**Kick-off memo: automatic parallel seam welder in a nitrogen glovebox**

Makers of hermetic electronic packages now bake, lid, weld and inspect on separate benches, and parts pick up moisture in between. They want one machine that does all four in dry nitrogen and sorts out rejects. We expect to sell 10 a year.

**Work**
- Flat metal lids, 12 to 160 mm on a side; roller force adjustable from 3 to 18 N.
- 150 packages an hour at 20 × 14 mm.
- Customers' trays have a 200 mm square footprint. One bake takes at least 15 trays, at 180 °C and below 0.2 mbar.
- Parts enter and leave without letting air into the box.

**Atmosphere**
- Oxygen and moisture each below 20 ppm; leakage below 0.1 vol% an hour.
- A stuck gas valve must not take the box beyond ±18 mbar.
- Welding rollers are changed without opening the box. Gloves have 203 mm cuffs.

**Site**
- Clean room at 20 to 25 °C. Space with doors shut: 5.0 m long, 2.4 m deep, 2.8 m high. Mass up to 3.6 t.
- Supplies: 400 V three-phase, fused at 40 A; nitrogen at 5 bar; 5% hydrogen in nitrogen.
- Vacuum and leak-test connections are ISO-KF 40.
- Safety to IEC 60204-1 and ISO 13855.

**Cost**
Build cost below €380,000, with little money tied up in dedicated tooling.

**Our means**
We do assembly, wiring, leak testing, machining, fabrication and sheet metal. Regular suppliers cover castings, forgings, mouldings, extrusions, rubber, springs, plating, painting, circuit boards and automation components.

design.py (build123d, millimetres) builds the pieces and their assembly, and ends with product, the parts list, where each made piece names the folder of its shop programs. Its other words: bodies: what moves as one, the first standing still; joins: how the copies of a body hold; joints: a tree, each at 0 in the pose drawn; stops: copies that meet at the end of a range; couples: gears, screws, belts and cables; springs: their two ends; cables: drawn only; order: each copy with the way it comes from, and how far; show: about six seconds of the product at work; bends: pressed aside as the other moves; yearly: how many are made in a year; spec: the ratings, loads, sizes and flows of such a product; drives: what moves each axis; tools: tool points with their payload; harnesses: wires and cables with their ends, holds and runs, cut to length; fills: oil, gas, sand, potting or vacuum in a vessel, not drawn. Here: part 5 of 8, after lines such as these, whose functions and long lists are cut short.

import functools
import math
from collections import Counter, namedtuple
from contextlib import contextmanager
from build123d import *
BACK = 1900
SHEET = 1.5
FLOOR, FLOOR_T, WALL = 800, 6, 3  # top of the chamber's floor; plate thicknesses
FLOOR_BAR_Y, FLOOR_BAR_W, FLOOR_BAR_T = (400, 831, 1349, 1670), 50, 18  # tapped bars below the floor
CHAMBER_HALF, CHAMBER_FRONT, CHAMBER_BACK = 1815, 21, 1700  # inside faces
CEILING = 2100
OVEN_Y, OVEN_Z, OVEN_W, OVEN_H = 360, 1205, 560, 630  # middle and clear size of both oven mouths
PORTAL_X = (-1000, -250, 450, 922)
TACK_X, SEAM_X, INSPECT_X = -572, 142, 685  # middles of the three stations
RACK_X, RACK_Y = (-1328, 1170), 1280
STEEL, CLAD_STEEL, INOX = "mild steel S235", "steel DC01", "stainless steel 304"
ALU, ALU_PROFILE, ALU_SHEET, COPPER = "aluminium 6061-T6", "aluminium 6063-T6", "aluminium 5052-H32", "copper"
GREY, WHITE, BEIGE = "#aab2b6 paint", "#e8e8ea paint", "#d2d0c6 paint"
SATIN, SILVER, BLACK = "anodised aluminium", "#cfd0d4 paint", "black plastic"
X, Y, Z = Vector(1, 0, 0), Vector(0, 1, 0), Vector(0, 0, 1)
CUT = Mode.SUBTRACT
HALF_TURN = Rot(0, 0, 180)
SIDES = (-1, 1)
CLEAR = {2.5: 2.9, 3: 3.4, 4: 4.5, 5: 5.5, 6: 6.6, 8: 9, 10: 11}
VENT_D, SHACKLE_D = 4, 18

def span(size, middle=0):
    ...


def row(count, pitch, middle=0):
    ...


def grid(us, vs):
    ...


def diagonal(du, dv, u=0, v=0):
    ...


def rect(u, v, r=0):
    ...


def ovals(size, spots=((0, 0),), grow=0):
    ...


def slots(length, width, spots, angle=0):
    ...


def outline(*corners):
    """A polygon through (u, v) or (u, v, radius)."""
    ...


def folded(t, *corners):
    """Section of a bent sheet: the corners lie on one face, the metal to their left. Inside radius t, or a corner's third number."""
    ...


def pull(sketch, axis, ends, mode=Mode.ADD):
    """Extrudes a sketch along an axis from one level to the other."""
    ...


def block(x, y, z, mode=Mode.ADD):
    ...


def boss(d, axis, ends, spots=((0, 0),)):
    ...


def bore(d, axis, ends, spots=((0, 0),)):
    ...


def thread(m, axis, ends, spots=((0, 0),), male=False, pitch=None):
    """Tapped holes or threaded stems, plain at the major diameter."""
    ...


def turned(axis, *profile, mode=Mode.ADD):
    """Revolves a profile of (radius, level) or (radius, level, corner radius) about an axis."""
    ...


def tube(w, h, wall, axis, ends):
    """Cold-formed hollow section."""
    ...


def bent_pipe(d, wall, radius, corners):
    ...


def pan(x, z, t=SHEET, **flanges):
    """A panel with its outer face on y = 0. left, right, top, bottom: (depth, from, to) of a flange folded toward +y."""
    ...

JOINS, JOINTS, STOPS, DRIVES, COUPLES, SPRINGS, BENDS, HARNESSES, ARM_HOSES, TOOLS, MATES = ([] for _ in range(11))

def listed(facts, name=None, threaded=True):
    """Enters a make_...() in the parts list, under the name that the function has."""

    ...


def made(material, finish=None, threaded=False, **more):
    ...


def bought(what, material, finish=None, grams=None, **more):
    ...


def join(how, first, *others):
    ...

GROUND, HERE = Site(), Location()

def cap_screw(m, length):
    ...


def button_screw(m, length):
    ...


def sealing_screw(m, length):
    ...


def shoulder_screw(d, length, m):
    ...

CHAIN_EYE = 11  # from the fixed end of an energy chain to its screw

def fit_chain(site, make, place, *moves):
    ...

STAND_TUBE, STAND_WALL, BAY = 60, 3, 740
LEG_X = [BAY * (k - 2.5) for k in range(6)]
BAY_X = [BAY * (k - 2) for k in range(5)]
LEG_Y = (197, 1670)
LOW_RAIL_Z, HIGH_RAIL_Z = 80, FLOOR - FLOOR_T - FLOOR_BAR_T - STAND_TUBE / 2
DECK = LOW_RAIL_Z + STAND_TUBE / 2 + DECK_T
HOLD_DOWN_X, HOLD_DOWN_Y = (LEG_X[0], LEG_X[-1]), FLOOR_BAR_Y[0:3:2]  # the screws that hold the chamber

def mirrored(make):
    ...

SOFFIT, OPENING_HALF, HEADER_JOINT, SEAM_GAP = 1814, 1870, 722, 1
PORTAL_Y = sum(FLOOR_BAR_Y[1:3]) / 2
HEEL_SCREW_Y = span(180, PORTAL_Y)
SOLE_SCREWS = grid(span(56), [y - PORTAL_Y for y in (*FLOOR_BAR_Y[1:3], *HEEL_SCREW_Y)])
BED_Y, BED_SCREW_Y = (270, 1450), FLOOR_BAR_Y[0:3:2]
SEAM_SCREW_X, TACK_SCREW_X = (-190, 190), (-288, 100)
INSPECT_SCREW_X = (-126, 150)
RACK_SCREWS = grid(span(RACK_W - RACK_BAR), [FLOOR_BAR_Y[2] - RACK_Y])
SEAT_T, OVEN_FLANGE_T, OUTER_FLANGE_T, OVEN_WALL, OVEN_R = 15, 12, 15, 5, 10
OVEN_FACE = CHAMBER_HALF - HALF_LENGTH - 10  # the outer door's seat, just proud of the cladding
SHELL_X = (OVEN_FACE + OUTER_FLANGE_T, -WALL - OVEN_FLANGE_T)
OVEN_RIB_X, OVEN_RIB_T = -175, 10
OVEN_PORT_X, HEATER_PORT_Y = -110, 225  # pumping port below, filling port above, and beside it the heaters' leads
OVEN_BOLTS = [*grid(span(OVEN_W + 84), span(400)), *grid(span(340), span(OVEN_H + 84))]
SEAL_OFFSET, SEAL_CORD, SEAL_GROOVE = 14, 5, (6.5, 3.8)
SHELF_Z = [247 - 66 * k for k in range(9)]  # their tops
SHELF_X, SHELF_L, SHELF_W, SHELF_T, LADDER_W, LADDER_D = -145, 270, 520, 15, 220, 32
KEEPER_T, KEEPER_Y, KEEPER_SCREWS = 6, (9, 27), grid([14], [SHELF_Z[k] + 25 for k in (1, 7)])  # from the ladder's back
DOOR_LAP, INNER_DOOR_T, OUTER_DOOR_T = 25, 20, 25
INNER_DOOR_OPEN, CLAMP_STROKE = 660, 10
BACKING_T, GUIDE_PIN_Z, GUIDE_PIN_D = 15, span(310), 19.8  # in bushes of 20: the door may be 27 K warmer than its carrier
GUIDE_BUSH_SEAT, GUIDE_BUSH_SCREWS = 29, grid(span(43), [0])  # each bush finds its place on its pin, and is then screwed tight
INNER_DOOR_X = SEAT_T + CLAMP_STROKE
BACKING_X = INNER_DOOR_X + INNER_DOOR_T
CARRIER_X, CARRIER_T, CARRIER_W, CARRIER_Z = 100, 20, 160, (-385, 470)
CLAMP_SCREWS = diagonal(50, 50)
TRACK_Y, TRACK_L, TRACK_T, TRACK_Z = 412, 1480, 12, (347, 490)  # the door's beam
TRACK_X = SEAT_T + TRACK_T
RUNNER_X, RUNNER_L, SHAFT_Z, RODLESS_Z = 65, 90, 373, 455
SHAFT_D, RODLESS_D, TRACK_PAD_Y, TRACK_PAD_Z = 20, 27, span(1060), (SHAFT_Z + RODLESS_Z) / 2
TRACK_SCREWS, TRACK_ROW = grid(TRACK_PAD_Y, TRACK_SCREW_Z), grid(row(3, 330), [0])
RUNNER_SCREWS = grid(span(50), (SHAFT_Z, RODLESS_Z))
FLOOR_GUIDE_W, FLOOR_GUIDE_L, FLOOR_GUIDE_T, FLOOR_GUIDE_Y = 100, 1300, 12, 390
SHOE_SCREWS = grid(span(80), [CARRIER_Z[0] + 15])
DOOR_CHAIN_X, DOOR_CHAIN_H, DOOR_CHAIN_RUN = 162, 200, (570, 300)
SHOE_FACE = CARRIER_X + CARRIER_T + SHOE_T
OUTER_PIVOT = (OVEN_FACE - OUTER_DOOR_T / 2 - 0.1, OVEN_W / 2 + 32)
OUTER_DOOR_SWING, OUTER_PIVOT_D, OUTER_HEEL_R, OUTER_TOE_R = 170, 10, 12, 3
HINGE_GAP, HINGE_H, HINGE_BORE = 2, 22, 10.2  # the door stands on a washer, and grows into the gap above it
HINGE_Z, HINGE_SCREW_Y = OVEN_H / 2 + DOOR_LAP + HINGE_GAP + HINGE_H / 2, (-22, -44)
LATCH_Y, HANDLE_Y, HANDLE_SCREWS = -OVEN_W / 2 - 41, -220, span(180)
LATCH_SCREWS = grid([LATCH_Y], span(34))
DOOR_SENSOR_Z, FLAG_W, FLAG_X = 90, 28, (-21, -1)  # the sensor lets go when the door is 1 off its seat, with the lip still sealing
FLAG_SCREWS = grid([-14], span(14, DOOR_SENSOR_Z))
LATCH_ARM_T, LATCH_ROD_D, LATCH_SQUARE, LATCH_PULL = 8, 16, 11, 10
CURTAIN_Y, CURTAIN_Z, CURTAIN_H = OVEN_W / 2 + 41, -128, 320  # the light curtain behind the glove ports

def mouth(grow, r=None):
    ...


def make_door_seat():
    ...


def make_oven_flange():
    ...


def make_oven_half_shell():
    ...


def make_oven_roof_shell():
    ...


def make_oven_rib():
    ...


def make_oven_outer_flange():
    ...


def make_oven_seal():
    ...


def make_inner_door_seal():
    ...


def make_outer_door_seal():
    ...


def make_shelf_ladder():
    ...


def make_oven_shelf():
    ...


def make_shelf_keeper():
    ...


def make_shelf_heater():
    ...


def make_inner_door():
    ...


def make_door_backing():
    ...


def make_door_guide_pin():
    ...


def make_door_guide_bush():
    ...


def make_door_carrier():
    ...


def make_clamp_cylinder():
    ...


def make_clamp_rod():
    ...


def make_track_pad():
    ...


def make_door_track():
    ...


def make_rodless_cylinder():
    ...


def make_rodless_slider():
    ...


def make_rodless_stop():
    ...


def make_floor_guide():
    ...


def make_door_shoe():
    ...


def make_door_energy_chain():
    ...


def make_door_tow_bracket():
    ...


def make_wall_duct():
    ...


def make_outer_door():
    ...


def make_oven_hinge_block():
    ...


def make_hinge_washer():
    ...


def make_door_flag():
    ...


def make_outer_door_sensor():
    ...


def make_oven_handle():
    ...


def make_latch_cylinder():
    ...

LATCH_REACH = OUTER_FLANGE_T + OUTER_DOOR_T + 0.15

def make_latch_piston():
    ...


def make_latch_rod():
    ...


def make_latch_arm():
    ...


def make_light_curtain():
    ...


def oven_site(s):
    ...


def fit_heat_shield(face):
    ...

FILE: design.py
def fit_oven(s, name, heated):
    """The body is TIG welded from inside and helium tested, then bolted to the end wall over an O-ring."""
    site, seal = oven_site(s), SEAL_GROOVE[1] - SEAL_CORD / 2
    outer = site.at(Rot(90 + 90 * s, 0, 0))  # with the hinge at the rear
    with site.aside(name, X * -450):
        middle = Pos(sum(SHELL_X) / 2, 0, 0)
        shells = [site.put(make_oven_roof_shell if heated else make_oven_half_shell, middle), site.put(make_oven_half_shell, middle * Rot(180, 0, 0), Z * -30)]
        join("weld", *shells)
        rings = [site.put(make_oven_rib, Pos(OVEN_RIB_X, 0, 0), X * -200), site.put(make_oven_flange, Pos(-WALL, 0, 0), X * 30), outer.put(make_oven_outer_flange, Pos(OVEN_FACE, 0, 0), X * -30)]
        ports = []
        for k, y in ((0, 0), (1, 0), (0, HEATER_PORT_Y))[: 2 + heated]:
            port = site.at(Rot(180 * k, 0, 0) * Pos(OVEN_PORT_X, y, OVEN_H / 2 + OVEN_WALL))
            ports.append((port.at(Pos(0, 0, KF_STUB_L)), port.put(make_kf40_stub, HERE, Z * 30)))
            join("weld", shells[k], ports[-1][1])
            MATES.append([ports[-1][1], "KF40 flange", port.point(0, 0, KF_STUB_L), port.way(Z)])
        ladders = [site.put(make_shelf_ladder, Pos(SHELF_X, v * OVEN_W / 2, 0) * Rot(0, 0, 90 + 90 * v), Y * -v * 10, X * 320) for v in SIDES]
        for shell in shells:
            join("weld", shell, *rings, *ladders)
        for k, z in enumerate(SHELF_Z, 1):
            place, way = Pos(SHELF_X, 0, z), X * -360
            if heated:
                with site.aside(f"{name} shelf {k}", way):
                    shelf = site.put(make_oven_shelf, place)
                    join("glue", shelf, site.put(make_shelf_heater, place * Pos(0, 0, -SHELF_T), Z * -10))  # silicone adhesive for 260 C, cured and baked out with the shelf
            else:
                site.put(make_oven_shelf, place, way)
        keeper = site.at(Pos(SHELF_X - LADDER_W / 2, -OVEN_W / 2, 0))
        keeper.put(make_shelf_keeper, HERE, Y * -8, X * -100)
        keeper.fasten(cap_screw(3, 10), "-x", -KEEPER_T, KEEPER_SCREWS, X * -100)
        site.put(make_oven_seal, Pos(-WALL - seal, 0, 0), X * 20)
        seat = Pos(OVEN_FACE + OUTER_FLANGE_T, LATCH_Y, 0)
        piston = outer.joint(name + " latch pull", "slide", X, (-LATCH_PULL, 0), seat)
        latch = piston.joint(name + " latch", "hinge", X, (0, 90), after={piston.body: -LATCH_PULL})
        unit = outer.step([outer.copy(make_latch_cylinder, seat), piston.copy(make_latch_piston), latch.copy(make_latch_rod)], X * 52)
        piston.drive(unit[:2], 470, 525, 50)
        latch.drive(unit[1:], 1, 1.5, 180, **{"with": piston.body})
        outer.fasten(cap_screw(4, 16), "-x", OVEN_FACE + 5, LATCH_SCREWS)
        outer.put(make_outer_door_sensor, Pos(OVEN_FACE, LATCH_Y, DOOR_SENSOR_Z), X * 30)
        for v in SIDES:
            hinge = outer.at(Pos(*OUTER_PIVOT, v * HINGE_Z))
            hinge.put(make_oven_hinge_block, HERE, X * -30)
            hinge.fasten(cap_screw(6, 30), "-x", 7 - OUTER_DOOR_T / 2, grid(HINGE_SCREW_Y, [0]))
    for bolts, away in ((OVEN_BOLTS[:4], Z * 650), (OVEN_BOLTS[4:], Y * -s * 600)):
        site.fasten(cap_screw(6, 25), "-x", SHELL_X[1], bolts, away)
    door = outer.joint(name + " outer door", "hinge", -Z, (0, OUTER_DOOR_SWING), Pos(*OUTER_PIVOT, 0), after={latch.body: 90})
    leaf = door.at(Pos(OUTER_DOOR_T / 2, -OUTER_PIVOT[1], 0))
    with outer.aside(name + " outer door", X * -60):
        leaf.put(make_outer_door)
        leaf.put(make_outer_door_seal, HALF_TURN, X * 20)
        leaf.put(make_oven_handle, Pos(-OUTER_DOOR_T, HANDLE_Y, 0), X * -20)
        leaf.fasten(cap_screw(6, 16), "-x", -OUTER_DOOR_T - 6, grid([HANDLE_Y], HANDLE_SCREWS))
        toe = leaf.at(Pos(0, -OVEN_W / 2 - DOOR_LAP, 0))
        toe.put(make_door_flag, HERE, Y * -20)
        toe.fasten(cap_screw(4, 30), "-y", 5 - FLAG_W, FLAG_SCREWS)
        if heated:
            fit_heat_shield(leaf)
    outer.put(make_hinge_washer, Pos(*OUTER_PIVOT, s * (HINGE_Z - (HINGE_H + HINGE_GAP) / 2)), X * -30)
    for way, v in (("-z", -1), ("+z", 1)):
        door.fasten(shoulder_screw(OUTER_PIVOT_D, 25, 8), way, v * (OVEN_H / 2 + DOOR_LAP + 25), [(0, 0)])
    latch.put(make_latch_arm, Pos(-LATCH_REACH, 0, 0), X * -20)
    latch.fasten(button_screw(8, 12), "-x", -LATCH_REACH - LATCH_ARM_T, [(0, 0)])
    return ports


def fit_inner_door(s, name, heated):
    """The door hangs on a carrier that slides toward the rear; a short cylinder presses it on its seat."""
    site, rear = oven_site(s), -s
    track = site.at(Pos(0, rear * TRACK_Y, 0))
    carrier = site.joint(name + " inner door", "slide", Y * -rear, (0, INNER_DOOR_OPEN), Pos(0, rear * INNER_DOOR_OPEN, 0))
    door = carrier.joint(name + " door clamp", "slide", -X, (0, CLAMP_STROKE), after={carrier.body: INNER_DOOR_OPEN})
    out = Y * -rear * 1700
    site.put(make_light_curtain, Pos(SEAT_T, -rear * CURTAIN_Y, CURTAIN_Z), X * 100, Y * -rear * 300)
    track.put(make_door_track, Pos(SEAT_T, 0, TRACK_PAD_Z), X * 100, out)
    track.fasten(cap_screw(6, 16), "+x", TRACK_X - 7, [(u, TRACK_PAD_Z + v) for u, v in TRACK_ROW], X * 200)
    axis = Pos(RUNNER_X, 0, TRACK_PAD_Z)
    unit = [track.copy(make_rodless_cylinder, axis), carrier.copy(make_rodless_slider, axis)]
    for at, y, way in ((0, INNER_DOOR_OPEN, rear), (INNER_DOOR_OPEN, 0, -rear)):
        unit.append(site.copy(make_rodless_stop, axis * Pos(0, rear * y + way * RUNNER_L / 2, 0) * Rot(0, 0, 90 - 90 * way)))
        STOPS.append({"joint": carrier.body, "at": at, "between": [unit[1], unit[-1]]})
    carrier.drive(site.step(unit, X * 100, out)[:2], 200, 245, 200)
    track.fasten(cap_screw(6, 30), "+x", TRACK_X + 8, [(u, TRACK_PAD_Z + v) for u, v in TRACK_SCREWS], X * 200)
    with site.aside(name + " inner door", X * 130, Z * 40, out):
        leaf = door.put(make_inner_door, Pos(INNER_DOOR_X, 0, 0))
        door.put(make_door_backing, Pos(BACKING_X, 0, 0), X * 20)
        BENDS.append([door.put(make_inner_door_seal, Pos(INNER_DOOR_X, 0, 0), X * -20), site.nearest("Door seat")])
        door.put_all(make_door_guide_pin, [Pos(BACKING_X + BACKING_T, 0, z) for z in GUIDE_PIN_Z], X * 20)
        if heated:
            fit_heat_shield(door.at(Pos(INNER_DOOR_X, 0, 0) * HALF_TURN))
        carrier.put(make_door_carrier, Pos(CARRIER_X, 0, 0), X * 80)
        for z in GUIDE_PIN_Z:
            bush = carrier.at(Pos(CARRIER_X + CARRIER_T, 0, z))
            bush.put(make_door_guide_bush, HERE, X * 80)
            bush.fasten(cap_screw(5, 16), "+x", 6, GUIDE_BUSH_SCREWS)
        door.drive(site.step([carrier.copy(make_clamp_cylinder, Pos(CARRIER_X + CARRIER_T, 0, 0)), door.copy(make_clamp_rod, Pos(BACKING_X + BACKING_T, 0, 0))], X * 90), 880, 980, 50)
        carrier.fasten(cap_screw(5, 50), "+x", CARRIER_X + CARRIER_T + 40, CLAMP_SCREWS)
    carrier.fasten(cap_screw(6, 25), "+x", CARRIER_X + CARRIER_T - 7, RUNNER_SCREWS, X * 200)
    carrier.put(make_door_shoe, Pos(CARRIER_X + CARRIER_T, 0, SHOE_SCREWS[0][1]), Z * 100, X * 100)
    carrier.put(make_door_tow_bracket, HERE, X * 100, Z * 100)
    carrier.fasten(cap_screw(5, 22), "+x", SHOE_FACE + 2, SHOE_SCREWS, X * 100, Z * 100)
    fit_chain(site, make_door_energy_chain, Pos(DOOR_CHAIN_X, rear * (FLOOR_GUIDE_Y + CHAIN_EYE), FLOOR + FLOOR_GUIDE_T - OVEN_Z) * Rot(0, 0, 90 + 90 * rear), X * 100, Z * 100)
    STOPS.append({"joint": door.body, "at": CLAMP_STROKE, "between": [leaf, site.nearest("Door seat")]})


# ================================================================ chamber, windows and glove ports
WALL_HALF = OPENING_HALF - 2
CORNER_R, BACK_HALF = 30, 1740
STIFFENER, STIFFENER_WALL = 40, 2  # on the roof
WINDOW_Z, WINDOW_H, REAR_WINDOW_Z, REAR_WINDOW_H = 1304, 900, 1300, 860  # middles and clear heights
WIDE_W, NARROW_W, REAR_WIDE_W, REAR_NARROW_W = 1350, 688, 760, 580
WINDOWS = ((-1136, WIDE_W), (0, NARROW_W), (1136, WIDE_W))
REAR_WINDOWS = ((-680, REAR_WIDE_W), (105, REAR_NARROW_W), (800, REAR_NARROW_W))
SASH_RAIL, SASH_STILE, SASH_DEPTH, SASH_T = 82, 54, CHAMBER_FRONT - WALL, 3
PANE_T, PANE_LAP, GASKET_T, GASKET_LEG, GASKET_SQUEEZE = 10, 22, 3, 4, 1.5  # its sponge presses with 1.3 N/mm
PANE_Y = SASH_T + GASKET_LEG - GASKET_SQUEEZE
SASH_SCREW_Z, SASH_BAR_Z = 40, (PANE_LAP + GASKET_T, 47)  # from the edge of the opening
SASH_SCREWS = {WIDE_W: [258 * (k - 2.5) for k in range(6)], NARROW_W: (-320, 0, 320), REAR_WIDE_W: row(3, 360), REAR_NARROW_W: row(3, 280)}
STILE_SCREW_Z, UPRIGHT_BAR_L = span(320), 880  # the front stiles are screwed from behind
MULLION_X, MULLION_W, MULLION_T = (WINDOWS[2][0] - WIDE_W / 2 + NARROW_W / 2) / 2, 100, 6  # behind the stiles
PORT_Z = 1077
WIDE_PORT_X, NARROW_PORT_X = (-558, -240, 240, 558), (-91, 225)  # from the middle of their panes
TACK_PORT_X, SEAM_PORT_X = span(280, -100), span(280, -20)  # in the panes behind those stations, as seen from the rear: the rollers lie 530 inside
PORT_BORE, PORT_SPIGOT, PORT_NECK, PORT_RIM = (166, 230), (178, 242), (184, 248), (210, 276)  # oval, for the 203 cuff of a 220 glove port
NECK_L = PANE_T - 1  # shorter than the thinnest pane, so that the clamp ring bears on the pane
SPIGOT_L, CUFF_GROOVE_Y, PORT_SEAL_CORD, PORT_SEAL_GROOVE, PORT_SEAL_OFFSET = 20, -49, 4, (5.2, 3), 6.5
PORT_DEPTH, CUFF_T, CLAMP_RING_T = 38, 0.6, 8
CAP_SIZE, CAP_DEPTH, CAP_T, CAP_R = (186, 250), 47, 1.5, 3
KF_BORE, KF_TUBE, KF_STUB_L, KF_SPIGOT = 38, 44, 40, 42
KF_R, KF_RIM, KF_RECESS, KF_WEB, KF_SLOPE = 27.5, 3, 2.5, 3.9, math.tan(math.radians(15))  # ISO-KF 40
FILTER_SPOTS = grid((-1400, 1400), [1520])  # gas inlet and outlet, behind the racks
GLAND_SPOTS, GLAND_THREAD = grid((TACK_X - 235, SEAM_X - 235, 1000, 1200), [1590]), 50  # where the looms pass the floor
NITROGEN_SPOT, SOCKET_SPIGOT, SOCKET_D = (1600, 1600), 16, 30  # where the box is filled
VENT_X, VENT_Y, VENT_PAD_T, VENT_THREAD, VENT_SPIGOT = -1600, 870, 12, 36, 32  # on the roof at the other end: where it is vented and measured
VENT_PORT_Y, PROBE_Y = (50, 140), row(3, 60, -90)
TUBE_D, TUBE_WALL, TUBE_BEND, TUBE_SOCKET = 10, 1, 30, (10.1, 5)  # the small gas lines, and the sockets that they are brazed in
LAMP_X, LAMP_Y, LAMP_L, LAMP_BAR_T = (-800, 800), 200, 1450, 8
LAMP_SCREW_X = [x + u for x in LAMP_X for u in span(LAMP_L + 26)]

FLOOR_SCREWS = [
    *[(x + u, y) for x, us in ((TACK_X, TACK_SCREW_X), (SEAM_X, SEAM_SCREW_X), (INSPECT_X, INSPECT_SCREW_X)) for u, y in grid(us, BED_SCREW_Y)],
    *[(x + u, PORTAL_Y + v) for x in PORTAL_X for u, v in SOLE_SCREWS],
    *[(x + u, RACK_Y + v) for x in RACK_X for u, v in RACK_SCREWS],
]


def around(size, grow, angles):
    return [((size[0] / 2 + grow) * math.cos(math.radians(a)), (size[1] / 2 + grow) * math.sin(math.radians(a))) for a in angles]


CAP_SCREWS = around(PORT_RIM, -5, (50, 130))
NECK_SCREWS = around(PORT_BORE, 4.5, (0, 90, 180, 270))


@made(INOX)
def make_chamber_floor():
    with BuildPart() as part:
        block(span(2 * WALL_HALF), (CHAMBER_FRONT, CHAMBER_BACK + WALL + 8), (-FLOOR_T, 0))
        bore(KF_SPIGOT, "z", (-FLOOR_T, 0), FILTER_SPOTS)
        bore(GLAND_THREAD + 0.4, "z", (-FLOOR_T, 0), GLAND_SPOTS)
        bore(CLEAR[8], "z", (-FLOOR_T, 0), FLOOR_SCREWS)
        bore(SOCKET_SPIGOT, "z", (-FLOOR_T, 0), [NITROGEN_SPOT])
        bore(SHACKLE_D, "z", (-FLOOR_T, 0), grid(span(WALL_HALF + CHAMBER_HALF), (120, 1580)))  # for slings, outside the walls
    return part.part


def floor_bar(y):
    with BuildPart() as part:  # seal welded all round, so that its blind holes keep the floor tight
        block(span(2 * WALL_HALF), span(FLOOR_BAR_W), (-FLOOR_BAR_T, 0))
        if y in FLOOR_BAR_Y[:3]:
            thread(8, "z", (0, -12), [(u, 0) for u, v in FLOOR_SCREWS if v == y])
        if y in HOLD_DOWN_Y:
            thread(8, "z", (-FLOOR_BAR_T, 12 - FLOOR_BAR_T), grid(HOLD_DOWN_X, [0]))
    return part.part


@made(INOX)
def make_front_floor_bar():
    return floor_bar(FLOOR_BAR_Y[0])


@made(INOX)
def make_middle_floor_bar():
    return floor_bar(FLOOR_BAR_Y[1])


@made(INOX)
def make_rear_floor_bar():
    return floor_bar(FLOOR_BAR_Y[2])


@made(INOX)
def make_edge_floor_bar():
    return floor_bar(FLOOR_BAR_Y[3])


@made(INOX)
def make_chamber_front_wall():
    with BuildPart() as part:
        block(span(2 * WALL_HALF), (-WALL, 0), (-WINDOW_H / 2 - SASH_RAIL, CEILING - WINDOW_Z))
        for x, width in WINDOWS:
            pull(rect(span(width, x), span(WINDOW_H), 5), "y", (-WALL, 0), CUT)
            bore(CLEAR[6], "y", (-WALL, 0), stile_screws(width, x))
    return part.part


@made(INOX)
def make_chamber_back_wall():
    with BuildPart() as part:
        block(span(2 * BACK_HALF), (0, WALL), (FLOOR - REAR_WINDOW_Z, CEILING - REAR_WINDOW_Z))
        for x, width in REAR_WINDOWS:
            pull(rect(span(width, x), span(REAR_WINDOW_H), 5), "y", (0, WALL), CUT)
    return part.part


@made(INOX)
def make_chamber_end_left():
    back = CHAMBER_BACK - OVEN_Y
    with BuildPart() as part:
        pull(folded(WALL, (0, CHAMBER_FRONT - OVEN_Y), (0, back, CORNER_R), (CHAMBER_HALF - BACK_HALF, back)), "z", (FLOOR - OVEN_Z, CEILING - OVEN_Z))
        pull(mouth(0), "x", (-WALL, 0), CUT)
        bore(CLEAR[6], "x", (-WALL, 0), OVEN_BOLTS)
    return part.part


@made(INOX)
def make_chamber_end_right():
    return mirrored(make_chamber_end_left)


@made(INOX)
def make_chamber_roof():
    with BuildPart() as part:
        block(span(2 * CHAMBER_HALF + 2 * WALL + 16), (CHAMBER_FRONT - WALL - 8, CHAMBER_BACK + WALL + 8), (0, WALL))
        for d, ys in ((VENT_THREAD + 2, VENT_PORT_Y), (18, PROBE_Y)):
            bore(d, "z", (0, WALL), [(VENT_X, VENT_Y + y) for y in ys])
    return part.part


@made(INOX)
def make_vent_pad():
    with BuildPart() as part:
        block(span(60), span(360), (0, VENT_PAD_T))
        thread(VENT_THREAD, "z", (VENT_PAD_T, 0), grid([0], VENT_PORT_Y), pitch=1.5)
        thread(16, "z", (VENT_PAD_T, 0), grid([0], PROBE_Y), pitch=1.5)
    return part.part


@made(INOX)
def make_roof_stiffener():
    with BuildPart() as part:
        tube(STIFFENER, STIFFENER, STIFFENER_WALL, "y", (CHAMBER_FRONT, CHAMBER_BACK))
        bore(SHACKLE_D, "x", span(STIFFENER), grid((CHAMBER_FRONT + 60, CHAMBER_BACK - 60), [0]))
    return part.part


def kf_neck(place, length):
    """A KF40 flange on a neck; its face lies on the place, looking along +z."""
    r = KF_TUBE / 2
    profile = outline((KF_BORE / 2, -length), (r, -length), (r, -KF_RIM - (KF_R - r) * KF_SLOPE), (KF_R, -KF_RIM), (KF_R, 0), (20.6, 0), (20.6, -KF_RECESS), (KF_BORE / 2, -KF_RECESS))
    revolve(place * (Plane.XZ * profile), Axis.Z.located(place))


@listed({"material": INOX, "finish": INOX}, "KF40 stub")
def make_kf40_stub():
    with BuildPart() as part:
        kf_neck(Pos(0, 0, KF_STUB_L), KF_STUB_L)
        boss(KF_SPIGOT - 0.2, "z", (-OVEN_WALL, 0))
        bore(KF_BORE, "z", (-OVEN_WALL, 0))
    return part.part


@made(INOX)
def make_gas_line_socket():
    r, rim = SOCKET_SPIGOT / 2 - 0.2, SOCKET_D / 2
    with BuildPart() as part:
        turned("z", (0, -12), (rim, -12), (rim, 0), (r, 0), (r, FLOOR_T), (0, FLOOR_T))
        bore(TUBE_SOCKET[0], "z", (-12, FLOOR_T))
    return part.part


def sash_member(clear, width, mitre, screws=()):
    """A mitred member of a window frame along x: its inner edge on z = 0, its outer edge folded back to the wall."""
    half = clear / 2
    with BuildPart() as part:
        pull(folded(SASH_T, (SASH_DEPTH, width), (0, width), (0, 0)), "x", span(clear + 2 * mitre))
        toe = half + mitre - 2 * SASH_T
        pull(outline((-half, 0), (half, 0), (toe, width - 2 * SASH_T), (toe, width), (-toe, width), (-toe, width - 2 * SASH_T)), "y", (0, SASH_DEPTH), Mode.INTERSECT)
        if screws:
            bore(CLEAR[6], "y", (0, SASH_T), grid(screws, [SASH_SCREW_Z]))
    return part.part


@made(INOX)
def make_wide_sash_rail():
    return sash_member(WIDE_W, SASH_RAIL, SASH_STILE, SASH_SCREWS[WIDE_W])


@made(INOX)
def make_narrow_sash_rail():
    return sash_member(NARROW_W, SASH_RAIL, SASH_STILE, SASH_SCREWS[NARROW_W])


@made(INOX)
def make_sash_stile():
    return sash_member(WINDOW_H, SASH_STILE, SASH_RAIL)


def sash_screws(width, high):
    return grid(SASH_SCREWS[width], span(high + 2 * SASH_SCREW_Z))


def stile_screws(width, middle=0):
    return grid(span(width + 2 * SASH_SCREW_Z, middle), STILE_SCREW_Z)


def sash_bar(width):
    with BuildPart() as part:  # it carries the pane, takes the frame's screws and limits the squeeze
        block(span(width + 2 * PANE_LAP), (SASH_T, SASH_DEPTH), SASH_BAR_Z)
        thread(6, "y", (SASH_T, SASH_DEPTH), grid(SASH_SCREWS[width], [SASH_SCREW_Z]))
    return part.part


@made(INOX)
def make_wide_sash_bar():
    return sash_bar(WIDE_W)


@made(INOX)
def make_narrow_sash_bar():
    return sash_bar(NARROW_W)


@made(INOX)
def make_rear_wide_sash_bar():
    return sash_bar(REAR_WIDE_W)


@made(INOX)
def make_rear_narrow_sash_bar():
    return sash_bar(REAR_NARROW_W)


@made(INOX)
def make_upright_sash_bar():
    with BuildPart() as part:  # welded behind each front stile, and on the wall beside each rear window
        block(span(UPRIGHT_BAR_L), (SASH_T, SASH_DEPTH), SASH_BAR_Z)
        thread(6, "y", (SASH_T, SASH_DEPTH), grid(STILE_SCREW_Z, [SASH_SCREW_Z]))
    return part.part


@made(INOX)
def make_mullion_bar():
    with BuildPart() as part:  # seal welded all round, it stiffens the wall between two windows
        block(span(MULLION_W), (0, MULLION_T), span(WINDOW_H + 2 * SASH_SCREW_Z))
        bore(CLEAR[6], "y", (0, MULLION_T), grid(span(2 * MULLION_X - NARROW_W - 2 * SASH_SCREW_Z), STILE_SCREW_Z))
    return part.part


def rear_sash(width):
    x, z = span(width + 2 * SASH_STILE), span(REAR_WINDOW_H + 2 * SASH_STILE)
    upright, across = (SASH_DEPTH, z[0] + 7, z[1] - 7), (SASH_DEPTH, x[0] + 7, x[1] - 7)
    with BuildPart() as part:
        pan(x, z, SASH_T, left=upright, right=upright, top=across, bottom=across)
        pull(rect(span(width), span(REAR_WINDOW_H), 5), "y", (0, SASH_T), CUT)
        bore(CLEAR[6], "y", (0, SASH_T), sash_screws(width, REAR_WINDOW_H) + stile_screws(width))
    return part.part


@made(INOX)
def make_rear_wide_sash():
    return rear_sash(REAR_WIDE_W)


@made(INOX)
def make_rear_narrow_sash():
    return rear_sash(REAR_NARROW_W)


def pane(width, high, ports=(), middle=WINDOW_Z):
    with BuildPart() as part:
        pull(rect(span(width + 2 * PANE_LAP), span(high + 2 * PANE_LAP), 12), "y", (0, PANE_T))
        if ports:
            pull(ovals(PORT_NECK, grid(ports, [PORT_Z - middle]), 0.3), "y", (0, PANE_T), CUT)
    return part.part


@made("PC", "clear")
def make_wide_pane():
    return pane(WIDE_W, WINDOW_H, WIDE_PORT_X)


@made("PC", "clear")
def make_narrow_pane():
    return pane(NARROW_W, WINDOW_H, NARROW_PORT_X)


@made("PC", "clear")
def make_rear_wide_pane():
    return pane(REAR_WIDE_W, REAR_WINDOW_H, TACK_PORT_X, REAR_WINDOW_Z)


@made("PC", "clear")
def make_rear_middle_pane():
    return pane(REAR_NARROW_W, REAR_WINDOW_H, SEAM_PORT_X, REAR_WINDOW_Z)


@made("PC", "clear")
def make_rear_narrow_pane():
    return pane(REAR_NARROW_W, REAR_WINDOW_H)


def window_gasket(width, high):
    edge = width + 2 * PANE_LAP, high + 2 * PANE_LAP
    with BuildPart() as part:
        pull(rect(span(edge[0] + 2 * GASKET_T), span(edge[1] + 2 * GASKET_T), 12 + GASKET_T), "y", (SASH_T, SASH_DEPTH))
        pull(rect(span(edge[0]), span(edge[1]), 12), "y", (SASH_T + GASKET_LEG, SASH_DEPTH - GASKET_LEG), CUT)
        pull(rect(span(width + 12), span(high + 12), 7), "y", (SASH_T, SASH_DEPTH), CUT)
    return part.part


@bought(f"closed-cell EPDM sponge glazing channel for 10 mm panes, spliced for {WIDE_W} x {WINDOW_H}", "foam", "black rubber")
def make_wide_gasket():
    return window_gasket(WIDE_W, WINDOW_H)


@bought(f"closed-cell EPDM sponge glazing channel for 10 mm panes, spliced for {NARROW_W} x {WINDOW_H}", "foam", "black rubber")
def make_narrow_gasket():
    return window_gasket(NARROW_W, WINDOW_H)


@bought(f"closed-cell EPDM sponge glazing channel for 10 mm panes, spliced for {REAR_WIDE_W} x {REAR_WINDOW_H}", "foam", "black rubber")
def make_rear_wide_gasket():
    return window_gasket(REAR_WIDE_W, REAR_WINDOW_H)


@bought(f"closed-cell EPDM sponge glazing channel for 10 mm panes, spliced for {REAR_NARROW_W} x {REAR_WINDOW_H}", "foam", "black rubber")
def make_rear_narrow_gasket():
    return window_gasket(REAR_NARROW_W, REAR_WINDOW_H)


PORT_GROOVE_Y, PORT_CORD = -23, 7


def cuff_seat(grow, root, mode=Mode.ADD):
    """The grooved spigot beneath a port's cap, with a skin of grow on it."""
    front, back = span(PORT_SEAL_GROOVE[0] - 2 * grow, CUFF_GROOVE_Y)
    for ends, sunk_by in (((root, back), 0), ((back, front), PORT_SEAL_GROOVE[1]), ((front, -PORT_DEPTH - SPIGOT_L - grow), 0)):
        pull(ovals(PORT_SPIGOT, grow=grow - sunk_by), "y", ends, mode)


@made(ALU, SATIN)
def make_port_ring():
    with BuildSketch() as groove:
        add(ovals(PORT_NECK, grow=PORT_SEAL_OFFSET + PORT_SEAL_GROOVE[0] / 2))
        add(ovals(PORT_NECK, grow=PORT_SEAL_OFFSET - PORT_SEAL_GROOVE[0] / 2), mode=CUT)
    with BuildPart() as part:
        pull(ovals(PORT_RIM), "y", (-PORT_DEPTH, PORT_GROOVE_Y - PORT_CORD / 2))
        pull(ovals(PORT_RIM, grow=-5), "y", span(PORT_CORD, PORT_GROOVE_Y))
        pull(ovals(PORT_RIM), "y", (PORT_GROOVE_Y + PORT_CORD / 2, 0))
        pull(ovals(PORT_NECK), "y", (0, NECK_L))
        cuff_seat(0, -PORT_DEPTH)
        pull(ovals(PORT_BORE), "y", (-PORT_DEPTH - SPIGOT_L, NECK_L), CUT)
        pull(groove.sketch, "y", (0, -PORT_SEAL_GROOVE[1]), CUT)
        thread(3, "y", (-PORT_DEPTH, 8 - PORT_DEPTH), CAP_SCREWS)
        thread(4, "y", (NECK_L, NECK_L - 11), NECK_SCREWS)
    return part.part


def oval_ring(size, grow, cord):
    with BuildPart() as part:
        path = Plane.XZ * ovals(size, grow=grow).wire()
        with BuildSketch(Plane(path @ 0, z_dir=path % 0)):
            Circle(cord / 2)
        sweep(path=path)
    return part.part


@bought("O-ring 220 x 7, red silicone", "silicone", "#8e2420 rubber")
def make_port_o_ring():
    """It holds the cuff of a new glove over the port while the old one is slipped off and pushed into the box."""
    return oval_ring(PORT_RIM, PORT_CORD / 2 - 5.2, PORT_CORD)


@bought("O-ring 220 x 4, silicone", "silicone", "black rubber")
def make_port_seal():
    return oval_ring(PORT_NECK, PORT_SEAL_OFFSET - (PORT_SEAL_GROOVE[0] - PORT_SEAL_CORD) / 2 - 0.1, PORT_SEAL_CORD)  # between port and pane


@bought("glove retaining band, cord 4, 180 across before it is stretched", "rubber NBR", "black rubber")
def make_cuff_band():
    return oval_ring(PORT_SPIGOT, CUFF_T + PORT_SEAL_CORD / 2 - PORT_SEAL_GROOVE[1] - 0.2, PORT_SEAL_CORD)


@made(ALU, SATIN)
def make_port_clamp_ring():
    with BuildPart() as part:
        pull(ovals(PORT_RIM), "y", (0, CLAMP_RING_T))
        pull(ovals(PORT_BORE), "y", (0, CLAMP_RING_T), CUT)
        bore(CLEAR[4], "y", (0, CLAMP_RING_T), NECK_SCREWS)
    return part.part


@bought("butyl glove, cuff 203, 813 long", "rubber", "black rubber", 190)
def make_glove():
    with BuildPart() as part:  # its cuff is drawn over the spigot from outside, and the rest is folded away in the port
        cuff_seat(CUFF_T, -PORT_DEPTH - 4)
        cuff_seat(0, -PORT_DEPTH, CUT)
        pull(ovals(PORT_BORE, grow=-1), "y", (-PORT_DEPTH - SPIGOT_L, -30))
    return part.part


def cap_form(inset, brim, behind):
    """The outside of a cap, or with inset its inside, on a slab that reaches so far beyond the port's rim and behind it."""
    with BuildPart() as part:
        pull(ovals(CAP_SIZE, grow=-inset), "y", (inset - CAP_DEPTH, behind))
        fillet(part.faces().sort_by(Axis.Y)[0].edges(), CAP_R + CAP_T - inset)
        pull(ovals(PORT_RIM, grow=brim), "y", (inset - CAP_T, behind))
        fillet(part.faces().filter_by(Plane.XZ).sort_by(Axis.Y)[1].inner_wires()[0].edges(), CAP_R + inset)
    return part.part


@made("aluminium 1050-H14", "#c6cacb paint")
def make_port_cap():
    with BuildPart() as part:
        add(cap_form(0, -1, 0))
        add(cap_form(CAP_T, 5, 5), mode=CUT)
        bore(CLEAR[3], "y", (-CAP_T, 0), CAP_SCREWS)
    return part.part


@bought("sealed LED light bar 24 V 30 W, 1450 long", "PC", "white plastic", 950)
def make_light_bar():
    with BuildPart() as part:
        block(span(LAMP_L + 50), span(40), (-3, 0))
        pull(outline((-20, -3), (20, -3), (20, -32, 14), (-20, -32, 14)), "x", span(LAMP_L))
        pull(slots(10, CLEAR[5], grid(span(LAMP_L + 26), [0])), "z", (-3, 0), CUT)  # it grows in these when warm
    return part.part


@made(INOX)
def make_lamp_bar():
    with BuildPart() as part:
        block(span(2 * LAMP_SCREW_X[-1] + 40), span(25), (-LAMP_BAR_T, 0))
        thread(5, "z", (-LAMP_BAR_T, 0), grid(LAMP_SCREW_X, [0]))
    return part.part


def front_window(x):
    return GROUND.at(Pos(x, 0, WINDOW_Z))


def rear_window(x):
    return GROUND.at(Pos(x, CHAMBER_BACK + WALL + SASH_DEPTH, REAR_WINDOW_Z) * HALF_TURN)


def upright_bars(window, width, way):
    return window.put_all(make_upright_sash_bar, [Rot(0, a, 0) * Pos(0, 0, width / 2) for a in (90, 270)], way)


def fit_chamber():
    """TIG welded gas-tight. All that is fixed to it, but for the front stiles, sits on tapped bars or pads, so that no other screw hole leads outside."""
    with GROUND.aside("chamber", Z * 1500):
        floor = GROUND.put(make_chamber_floor, Pos(0, 0, FLOOR))
        front = GROUND.put(make_chamber_front_wall, Pos(0, CHAMBER_FRONT, WINDOW_Z), Y * -50)
        back = GROUND.put(make_chamber_back_wall, Pos(0, CHAMBER_BACK, REAR_WINDOW_Z), Z * 50)
        ends = []
        for s, make in zip(SIDES, (make_chamber_end_left, make_chamber_end_right)):
            site = oven_site(s)
            ends.append(GROUND.put(make, Pos(s * CHAMBER_HALF, OVEN_Y, OVEN_Z), X * s * 150))
            seat = site.put(make_door_seat, HERE, X * 30)
            pad = site.put(make_track_pad, Pos(0, -s * TRACK_Y, TRACK_PAD_Z), X * 30)
            join("weld", ends[-1], floor, front, back, seat, pad, site.put(make_wall_duct, Pos(0, -s * 510, 565), X * 40))
            join("weld", floor, site.put(make_floor_guide, Pos(CARRIER_X + CARRIER_T + 5, -s * FLOOR_GUIDE_Y, FLOOR - OVEN_Z), Z * 30))
        join("weld", floor, front, back)
        stubs = GROUND.put_all(make_kf40_stub, [Pos(x, y, FLOOR - FLOOR_T) * Rot(180, 0, 0) for x, y in FILTER_SPOTS], Z * -30)
        MATES.extend([stub, "KF40 flange", [x, y, FLOOR - FLOOR_T - KF_STUB_L], [0, 0, -1]] for stub, (x, y) in zip(stubs, FILTER_SPOTS))
        bars = [*zip((make_front_floor_bar, make_middle_floor_bar, make_rear_floor_bar, make_edge_floor_bar), FLOOR_BAR_Y), *[(make_middle_floor_bar, y) for y in HEEL_SCREW_Y]]
        join("weld", floor, *stubs, *[GROUND.put(make, Pos(0, y, FLOOR - FLOOR_T), Z * -30) for make, y in bars])
        socket = GROUND.put(make_gas_line_socket, Pos(*NITROGEN_SPOT, FLOOR - FLOOR_T), Z * -30)
        join("weld", floor, socket)
        sills = []
        sash_bars = {WIDE_W: make_wide_sash_bar, NARROW_W: make_narrow_sash_bar, REAR_WIDE_W: make_rear_wide_sash_bar, REAR_NARROW_W: make_rear_narrow_sash_bar}
        for wall, window, openings, high in ((front, front_window, WINDOWS, WINDOW_H), (back, rear_window, REAR_WINDOWS, REAR_WINDOW_H)):
            for x, width in openings:
                head, sill = window(x).put_all(sash_bars[width], [Rot(0, a, 0) * Pos(0, 0, high / 2) for a in (0, 180)], Y * -30)
                join("weld", wall, head, sill)
                sills.append(sill)
                if wall == back:
                    join("weld", wall, *upright_bars(window(x), width, Y * -30))
        join("weld", front, *GROUND.put_all(make_mullion_bar, [Pos(x, CHAMBER_FRONT, WINDOW_Z) for x in span(2 * MULLION_X)], Y * 30))
    GROUND.fasten(cap_screw(8, 12), "-z", HIGH_RAIL_Z + STAND_TUBE / 2 - STAND_WALL, grid(HOLD_DOWN_X, HOLD_DOWN_Y), Z * -200)
    return floor, [front, back, *ends], sills, stubs, socket


def fit_chamber_roof(walls):
    with GROUND.aside("chamber roof", Z * 200):
        roof = GROUND.put(make_chamber_roof, Pos(0, 0, CEILING))
        join("weld", roof, *GROUND.put_all(make_roof_stiffener, [Pos(x, 0, CEILING + WALL + STIFFENER / 2) for x in LEG_X[1:5]], Z * 30))
        join("weld", roof, GROUND.put(make_lamp_bar, Pos(0, LAMP_Y, CEILING), Z * -30), GROUND.put(make_vent_pad, Pos(VENT_X, VENT_Y, CEILING + WALL), Z * 30))
    join("weld", roof, *walls)
    for make, y in zip((make_pressure_sensor, make_dew_point_sensor, make_oxygen_sensor, make_exhaust_valve, make_relief_valve), (*PROBE_Y, *VENT_PORT_Y)):
        GROUND.put(make, Pos(VENT_X, VENT_Y + y, CEILING + WALL + VENT_PAD_T), Z * 150)
    GROUND.put_all(make_light_bar, [Pos(x, LAMP_Y, CEILING - LAMP_BAR_T) for x in LAMP_X], Z * -800, X * -3800)
    GROUND.fasten(button_screw(5, 10), "-z", CEILING - LAMP_BAR_T - 3, grid(LAMP_SCREW_X, [LAMP_Y]), Z * -800)


def fit_ports(window, xs):
    ports = [Pos(x, PANE_Y, PORT_Z - window.frame.position.Z) for x in xs]

    def each(make, y, way):
        return window.put_all(make, [port * Pos(0, y, 0) for port in ports], Y * way)

    each(make_port_seal, PORT_SEAL_CORD / 2 - PORT_SEAL_GROOVE[1], -20)
    each(make_port_ring, 0, -40)
    each(make_port_clamp_ring, PANE_T, 30)
    for port in ports:
        window.at(port).fasten(cap_screw(4, 16), "+y", PANE_T + CLAMP_RING_T, NECK_SCREWS)
    each(make_port_o_ring, PORT_GROOVE_Y, -60)
    each(make_glove, 0, -60)
    each(make_cuff_band, CUFF_GROOVE_Y, -30)
    each(make_port_cap, -PORT_DEPTH, -70)
    for port in ports:
        window.at(port).fasten(button_screw(3, 6), "-y", -PORT_DEPTH - CAP_T, CAP_SCREWS)


def fit_windows(sills):
    wide, narrow = (make_wide_gasket, make_wide_pane, make_wide_sash_rail, WIDE_PORT_X), (make_narrow_gasket, make_narrow_pane, make_narrow_sash_rail, NARROW_PORT_X)
    for k, (x, width) in enumerate(WINDOWS, 1):
        window = front_window(x)
        gasket, glazing, rail, ports = wide if width == WIDE_W else narrow
        with window.aside(f"pane {k}", Y * -200):
            window.put(glazing, Pos(0, PANE_Y, 0))
            fit_ports(window, ports)
            join("rests", sills.pop(0), window.wrap(gasket))
        with window.aside(f"sash {k}", Y * -200):  # TIG welded at the mitres and brushed
            bars = [window.put(make, Rot(0, a, 0) * Pos(0, 0, reach / 2), Y * -30) for a, make, reach in ((0, rail, WINDOW_H), (90, make_sash_stile, width), (180, rail, WINDOW_H), (270, make_sash_stile, width))]
            JOINS.extend([bars[n], bars[n - 1], "weld"] for n in range(4))
            JOINS.extend([bar, stile, "weld"] for bar, stile in zip(upright_bars(window, width, Y * 30), bars[1::2]))
        window.fasten(button_screw(6, 16), "-y", 0, sash_screws(width, WINDOW_H))
        for u in span(width + 2 * SASH_SCREW_Z):
            if abs(x + u) < CHAMBER_HALF:
                for z in STILE_SCREW_Z:  # through a rear window, over the stations
                    window.fasten(sealing_screw(6, 20), "+y", CHAMBER_FRONT + MULLION_T, [(u, z)], Z * (350 - z), X * -60, Y * 1900)
            else:
                window.fasten(button_screw(6, 16), "+y", CHAMBER_FRONT, grid([u], STILE_SCREW_Z), Z * 1200)
    wide, narrow = (make_rear_wide_gasket, make_rear_wide_sash), (make_rear_narrow_gasket, make_rear_narrow_sash)
    panes = (make_rear_wide_pane, TACK_PORT_X), (make_rear_middle_pane, SEAM_PORT_X), (make_rear_narrow_pane, ())
    for k, ((x, width), (glazing, ports)) in enumerate(zip(REAR_WINDOWS, panes), 1):
        window = rear_window(x)
        gasket, sash = wide if width == REAR_WIDE_W else narrow
        with window.aside(f"rear pane {k}", Y * -250):
            window.put(glazing, Pos(0, PANE_Y, 0))
            if ports:
                fit_ports(window, ports)
            join("rests", sills.pop(0), window.wrap(gasket))
        window.put(sash, HERE, Y * -250)
        window.fasten(button_screw(6, 16), "-y", 0, sash_screws(width, REAR_WINDOW_H) + stile_screws(width))


# ================================================================ vacuum and gas lines
VALVE_LEG, PIPE_D, PIPE_WALL, PIPE_BEND, TEE = 65, 45, 1.5, 90, 60
STUB_REACH = KF_WEB + KF_STUB_L  # from a unit's flange to the pipe that it joins
VACUUM_X, VACUUM_Y = CHAMBER_HALF - OVEN_PORT_X, 1780
VACUUM_Z = OVEN_Z - OVEN_H / 2 - OVEN_WALL - STUB_REACH - VALVE_LEG
PUMP_Y, PUMP_INLET_H = 1560, 200
GAS_Y, GAS_Z = FILTER_SPOTS[0][1], FLOOR - FLOOR_T - STUB_REACH - VALVE_LEG
BLOWER_L = 170
PURIFIER_X, PURIFIER_Y, PURIFIER_D, PURIFIER_H, PURIFIER_WALL, PURIFIER_END_T = BAY_X[3], 1430, 300, 420, 3, 8
SCREEN_Z, SCREEN_T = 30, 1.5  # above the purifier's base
PURIFIER_PAD_T, JACKET_T = 20, 25
PURIFIER_FOOT = DECK + PURIFIER_PAD_T
PURIFIER_TOP = PURIFIER_FOOT + PURIFIER_H + 2 * PURIFIER_END_T
PURIFIER_PORTS, PURIFIER_SCREWS = grid(span(130), [GAS_Y - PURIFIER_Y]), diagonal(280, 280)
FILLER_SPOTS, FILLER_THREAD, REGENERATION_SPOTS = grid(span(150), [-40]), 36, grid((20, -20), [125])
DIP_TUBE_D, DEFLECTOR_W, DEFLECTOR_DROP = 16, 44, 20
GAS_RUN = [PURIFIER_X + u - x + s * (VALVE_LEG + STUB_REACH + (s < 0) * (BLOWER_L + KF_WEB)) for s, (u, _), (x, _) in zip(SIDES, PURIFIER_PORTS, FILTER_SPOTS)]
FLIP = Rot(180, 0, 0)
VALVE_SEAT, VALVE_STROKE = 40, 24  # from the flange
SADDLE_PLATE_T = 6
SERVICE_X, SERVICE_Y, MAINS_Z, EARTH_Z, NETWORK_Z = 2025, BACK - SHEET, 1420, 270, 432  # on the service plate's inner face
MAIN_SWITCH_Z, MAIN_SWITCH_W, MAIN_SWITCH_H, MAIN_SWITCH_D, MAIN_SWITCH_SCREWS = 1200, 80, 120, 120, grid(span(64), span(138))
MANIFOLD_Z, MANIFOLD_W, MANIFOLD_D, MANIFOLD_H = 655, 40, 50, 290
WORKING_GAS_Z, FILL_Z, WASTE_GAS_Z, FORMING_GAS_Z, PURGE_Z, RELIEF_Z = MANIFOLD_PORT_Z = row(6, 45)
SOLENOID_Z, MANIFOLD_SCREW_Z = MANIFOLD_PORT_Z[1:5], span(MANIFOLD_H - 20)
FILL_ORIFICE = 2  # at 5 bar it lets no more than 185 l/min into the box or the purifier
CARTRIDGE_SEAT, CARTRIDGE_THREAD, GALLERY_Y, BRANCH_Y = -24, 14, -30, -18  # from the manifold's rear face


def elbow(along_x, along_y):
    return [(along_x, 0, 0), (0, 0, 0), (0, along_y, 0)]


def from_manifold(z, x, y, end_z):
    """The corners of a line from a socket in the manifold's side: to the left, forward, and up or down."""
    start, z = SERVICE_X - MANIFOLD_W / 2 + TUBE_SOCKET[1], MANIFOLD_Z + z
    return [(start, SERVICE_Y + GALLERY_Y, z), (x, SERVICE_Y + GALLERY_Y, z), (x, y, z), (x, y, end_z)]


VACUUM_PIPE = elbow(VACUUM_X - TEE / 2, VACUUM_Y - OVEN_Y - VALVE_LEG - STUB_REACH)
PUMP_PIPE = elbow(VACUUM_Y - PUMP_Y - STUB_REACH, VACUUM_Z - TEE / 2 - DECK - PUMP_INLET_H)
GAS_FEED_PIPE, GAS_RETURN_PIPE = (elbow(abs(run), GAS_Z - PURIFIER_TOP) for run in GAS_RUN)
NITROGEN_LINE = from_manifold(FILL_Z, *NITROGEN_SPOT, FLOOR)
FORMING_GAS_LINE, WASTE_GAS_LINE = (from_manifold(z, PURIFIER_X + u, PURIFIER_Y + v, PURIFIER_TOP - PURIFIER_END_T) for z, (u, v) in zip((FORMING_GAS_Z, WASTE_GAS_Z), REGENERATION_SPOTS))


def facing(origin, way, x_dir=None):
    return Plane(origin=origin, x_dir=x_dir, z_dir=way).location


@bought("KF40 centring ring with FKM O-ring", INOX, grams=20)
def make_centring_ring():
    with BuildPart() as part:
        turned("z", (19.5, -2), (20.5, -2), (20.5, 0), (26.3, 0, 1.5), (26.3, KF_WEB, 1.5), (20.5, KF_WEB), (20.5, KF_WEB + 2), (19.5, KF_WEB + 2))
    return part.part


@bought("KF40 V-band clamp with worm screw", INOX, flexible=True)
def make_flange_clamp():
    def flank(r):
        return KF_WEB / 2 + KF_RIM + (KF_R - r) * KF_SLOPE

    half = [(29.7, flank(29.7)), (23.5, flank(23.5)), (23.5, flank(23.5) + 0.7), (30.4, flank(30.4) + 0.7)]
    with BuildPart() as part:
        turned("z", *half, *[(r, -z) for r, z in half[::-1]])
        boss(5, "x", span(14), [(32.5, 0)])
    return part.part


ANGLE_VALVE = "angle valve KF40 with pneumatic cylinder, spring to close, 24 V pilot and position switch"


@bought(ANGLE_VALVE, ALU, SATIN, 950)
def make_angle_valve():
    with BuildPart() as part:
        pull(rect(span(58), span(58), 8), "z", (-170, -35))
        kf_neck(HERE, 36)
        kf_neck(facing((VALVE_LEG, 0, -VALVE_LEG), X), 37)
        bore(KF_BORE, "z", (0, -VALVE_SEAT))
        bore(52, "z", (-VALVE_SEAT, -VALVE_LEG - 24))
        bore(KF_BORE - 2, "x", (0, VALVE_LEG), [(0, -VALVE_LEG)])
        bore(10.1, "z", (0, -160))
    return part.part


@bought(ANGLE_VALVE, INOX, grams=150)
def make_valve_poppet():
    with BuildPart() as part:
        turned("z", (0, 0), (23, 0), (23, -8), (5, -8), (5, -90), (0, -90))
    return part.part


@bought("KF40 gas head with Pirani gauge and its set-point relay, 24 V nitrogen fill valve and 10 mbar relief valve", ALU, SATIN, 650)
def make_oven_gas_head():
    with BuildPart() as part:
        kf_neck(HERE, 26)
        pull(rect(span(50), span(130), 4), "z", (-55, -25))
        boss(32, "z", (-110, -55), grid([0], (-44, 0, 44)))
    return part.part


@bought("oil-free scroll vacuum pump 17 m3/h, 230 V 600 W, inlet KF40", ALU, "#4a5560 paint", 26000)
def make_vacuum_pump():
    with BuildPart() as part:
        kf_neck(facing((0, 0, PUMP_INLET_H), Y), 31)
        pull(rect(span(260), (20, 300), 60), "y", (-250, -30))
        boss(170, "y", (-470, -250), [(0, 150)])
        boss(36, "y", (-30, 30), [(0, 80)])  # exhaust silencer
        block(span(200), (-450, -60), (12, 80))
        boss(40, "z", (0, 12), grid(span(150), (-420, -90)))
    return part.part

@made(STEEL, GREY)
def make_pipe_saddle():
    rail, low, r = LEG_Y[1] + STAND_TUBE / 2 - VACUUM_Y, HIGH_RAIL_Z - 22 - VACUUM_Z, PIPE_D / 2
    with BuildPart() as part:
        pull(outline((rail, low), (r, low, 5), (r, -r, 5), (-r - 1, -r, 10), (-r - 1, -8, 3), (rail, -8)), "x", span(SADDLE_PLATE_T))
    return part.part


@made(INOX)
def make_vacuum_pipe():
    return bent_pipe(PIPE_D, PIPE_WALL, PIPE_BEND, VACUUM_PIPE)


@made(INOX)
def make_pump_pipe():
    return bent_pipe(PIPE_D, PIPE_WALL, PIPE_BEND, PUMP_PIPE)


@made(INOX)
def make_vacuum_tee():
    with BuildPart() as part:
        Box(TEE, TEE, TEE)
        bore(40, "x", span(TEE))
        bore(KF_BORE, "z", (0, -TEE / 2))
    return part.part


@made(INOX)
def make_gas_feed_pipe():
    return bent_pipe(PIPE_D, PIPE_WALL, PIPE_BEND, GAS_FEED_PIPE)


@made(INOX)
def make_gas_return_pipe():
    return bent_pipe(PIPE_D, PIPE_WALL, PIPE_BEND, GAS_RETURN_PIPE)


def purifier_plate(thick):
    with BuildPart() as part:
        pull(rect(span(PURIFIER_D + 20), span(PURIFIER_D + 20), 15), "z", (0, thick))
        bore(CLEAR[6], "z", (0, thick), PURIFIER_SCREWS)
    return part.part


@made(INOX)
def make_purifier_base():
    return purifier_plate(PURIFIER_END_T)


@made("ceramic fibre board", "white plastic")
def make_purifier_pad():
    return purifier_plate(PURIFIER_PAD_T)


@made(INOX)
def make_purifier_shell():
    with BuildPart() as part:  # it holds 9 kg each of copper catalyst and molecular sieve
        boss(PURIFIER_D, "z", (0, PURIFIER_H))
        bore(PURIFIER_D - 2 * PURIFIER_WALL, "z", (0, PURIFIER_H))
    return part.part


@made(INOX)
def make_purifier_screen():
    r = PURIFIER_D / 2 - PURIFIER_WALL - 0.05
    with BuildPart() as part:  # it carries the beads; the gas sinks through the whole bed at 0.6 m/s, loses 12 mbar, and gathers beneath it
        boss(2 * r, "z", (-SCREEN_T, 0))
        spots = [(u, v) for u, v in grid(range(-115, 116, 46), range(-128, 129, 8)) if math.hypot(abs(u) + 20, v) < r - 8]
        for d, (x, y) in ((PIPE_D, PURIFIER_PORTS[1]), (DIP_TUBE_D, REGENERATION_SPOTS[0])):
            bore(d - 2 * PIPE_WALL, "z", (-SCREEN_T, 0), [(x, y)])
            spots = [(u, v) for u, v in spots if math.hypot(max(abs(u - x) - 20, 0), v - y) > d / 2 + 4]
        pull(slots(40, 2, spots), "z", (-SCREEN_T, 0), CUT)
    return part.part


def bed_tube(d):
    """From the lid, through the bed, to the room under the screen."""
    with BuildPart() as part:
        boss(d, "z", (0, PURIFIER_H - SCREEN_Z))
        bore(d - 2 * PIPE_WALL, "z", (0, PURIFIER_H - SCREEN_Z))
    return part.part


@made(INOX)
def make_purifier_riser():
    return bed_tube(PIPE_D)
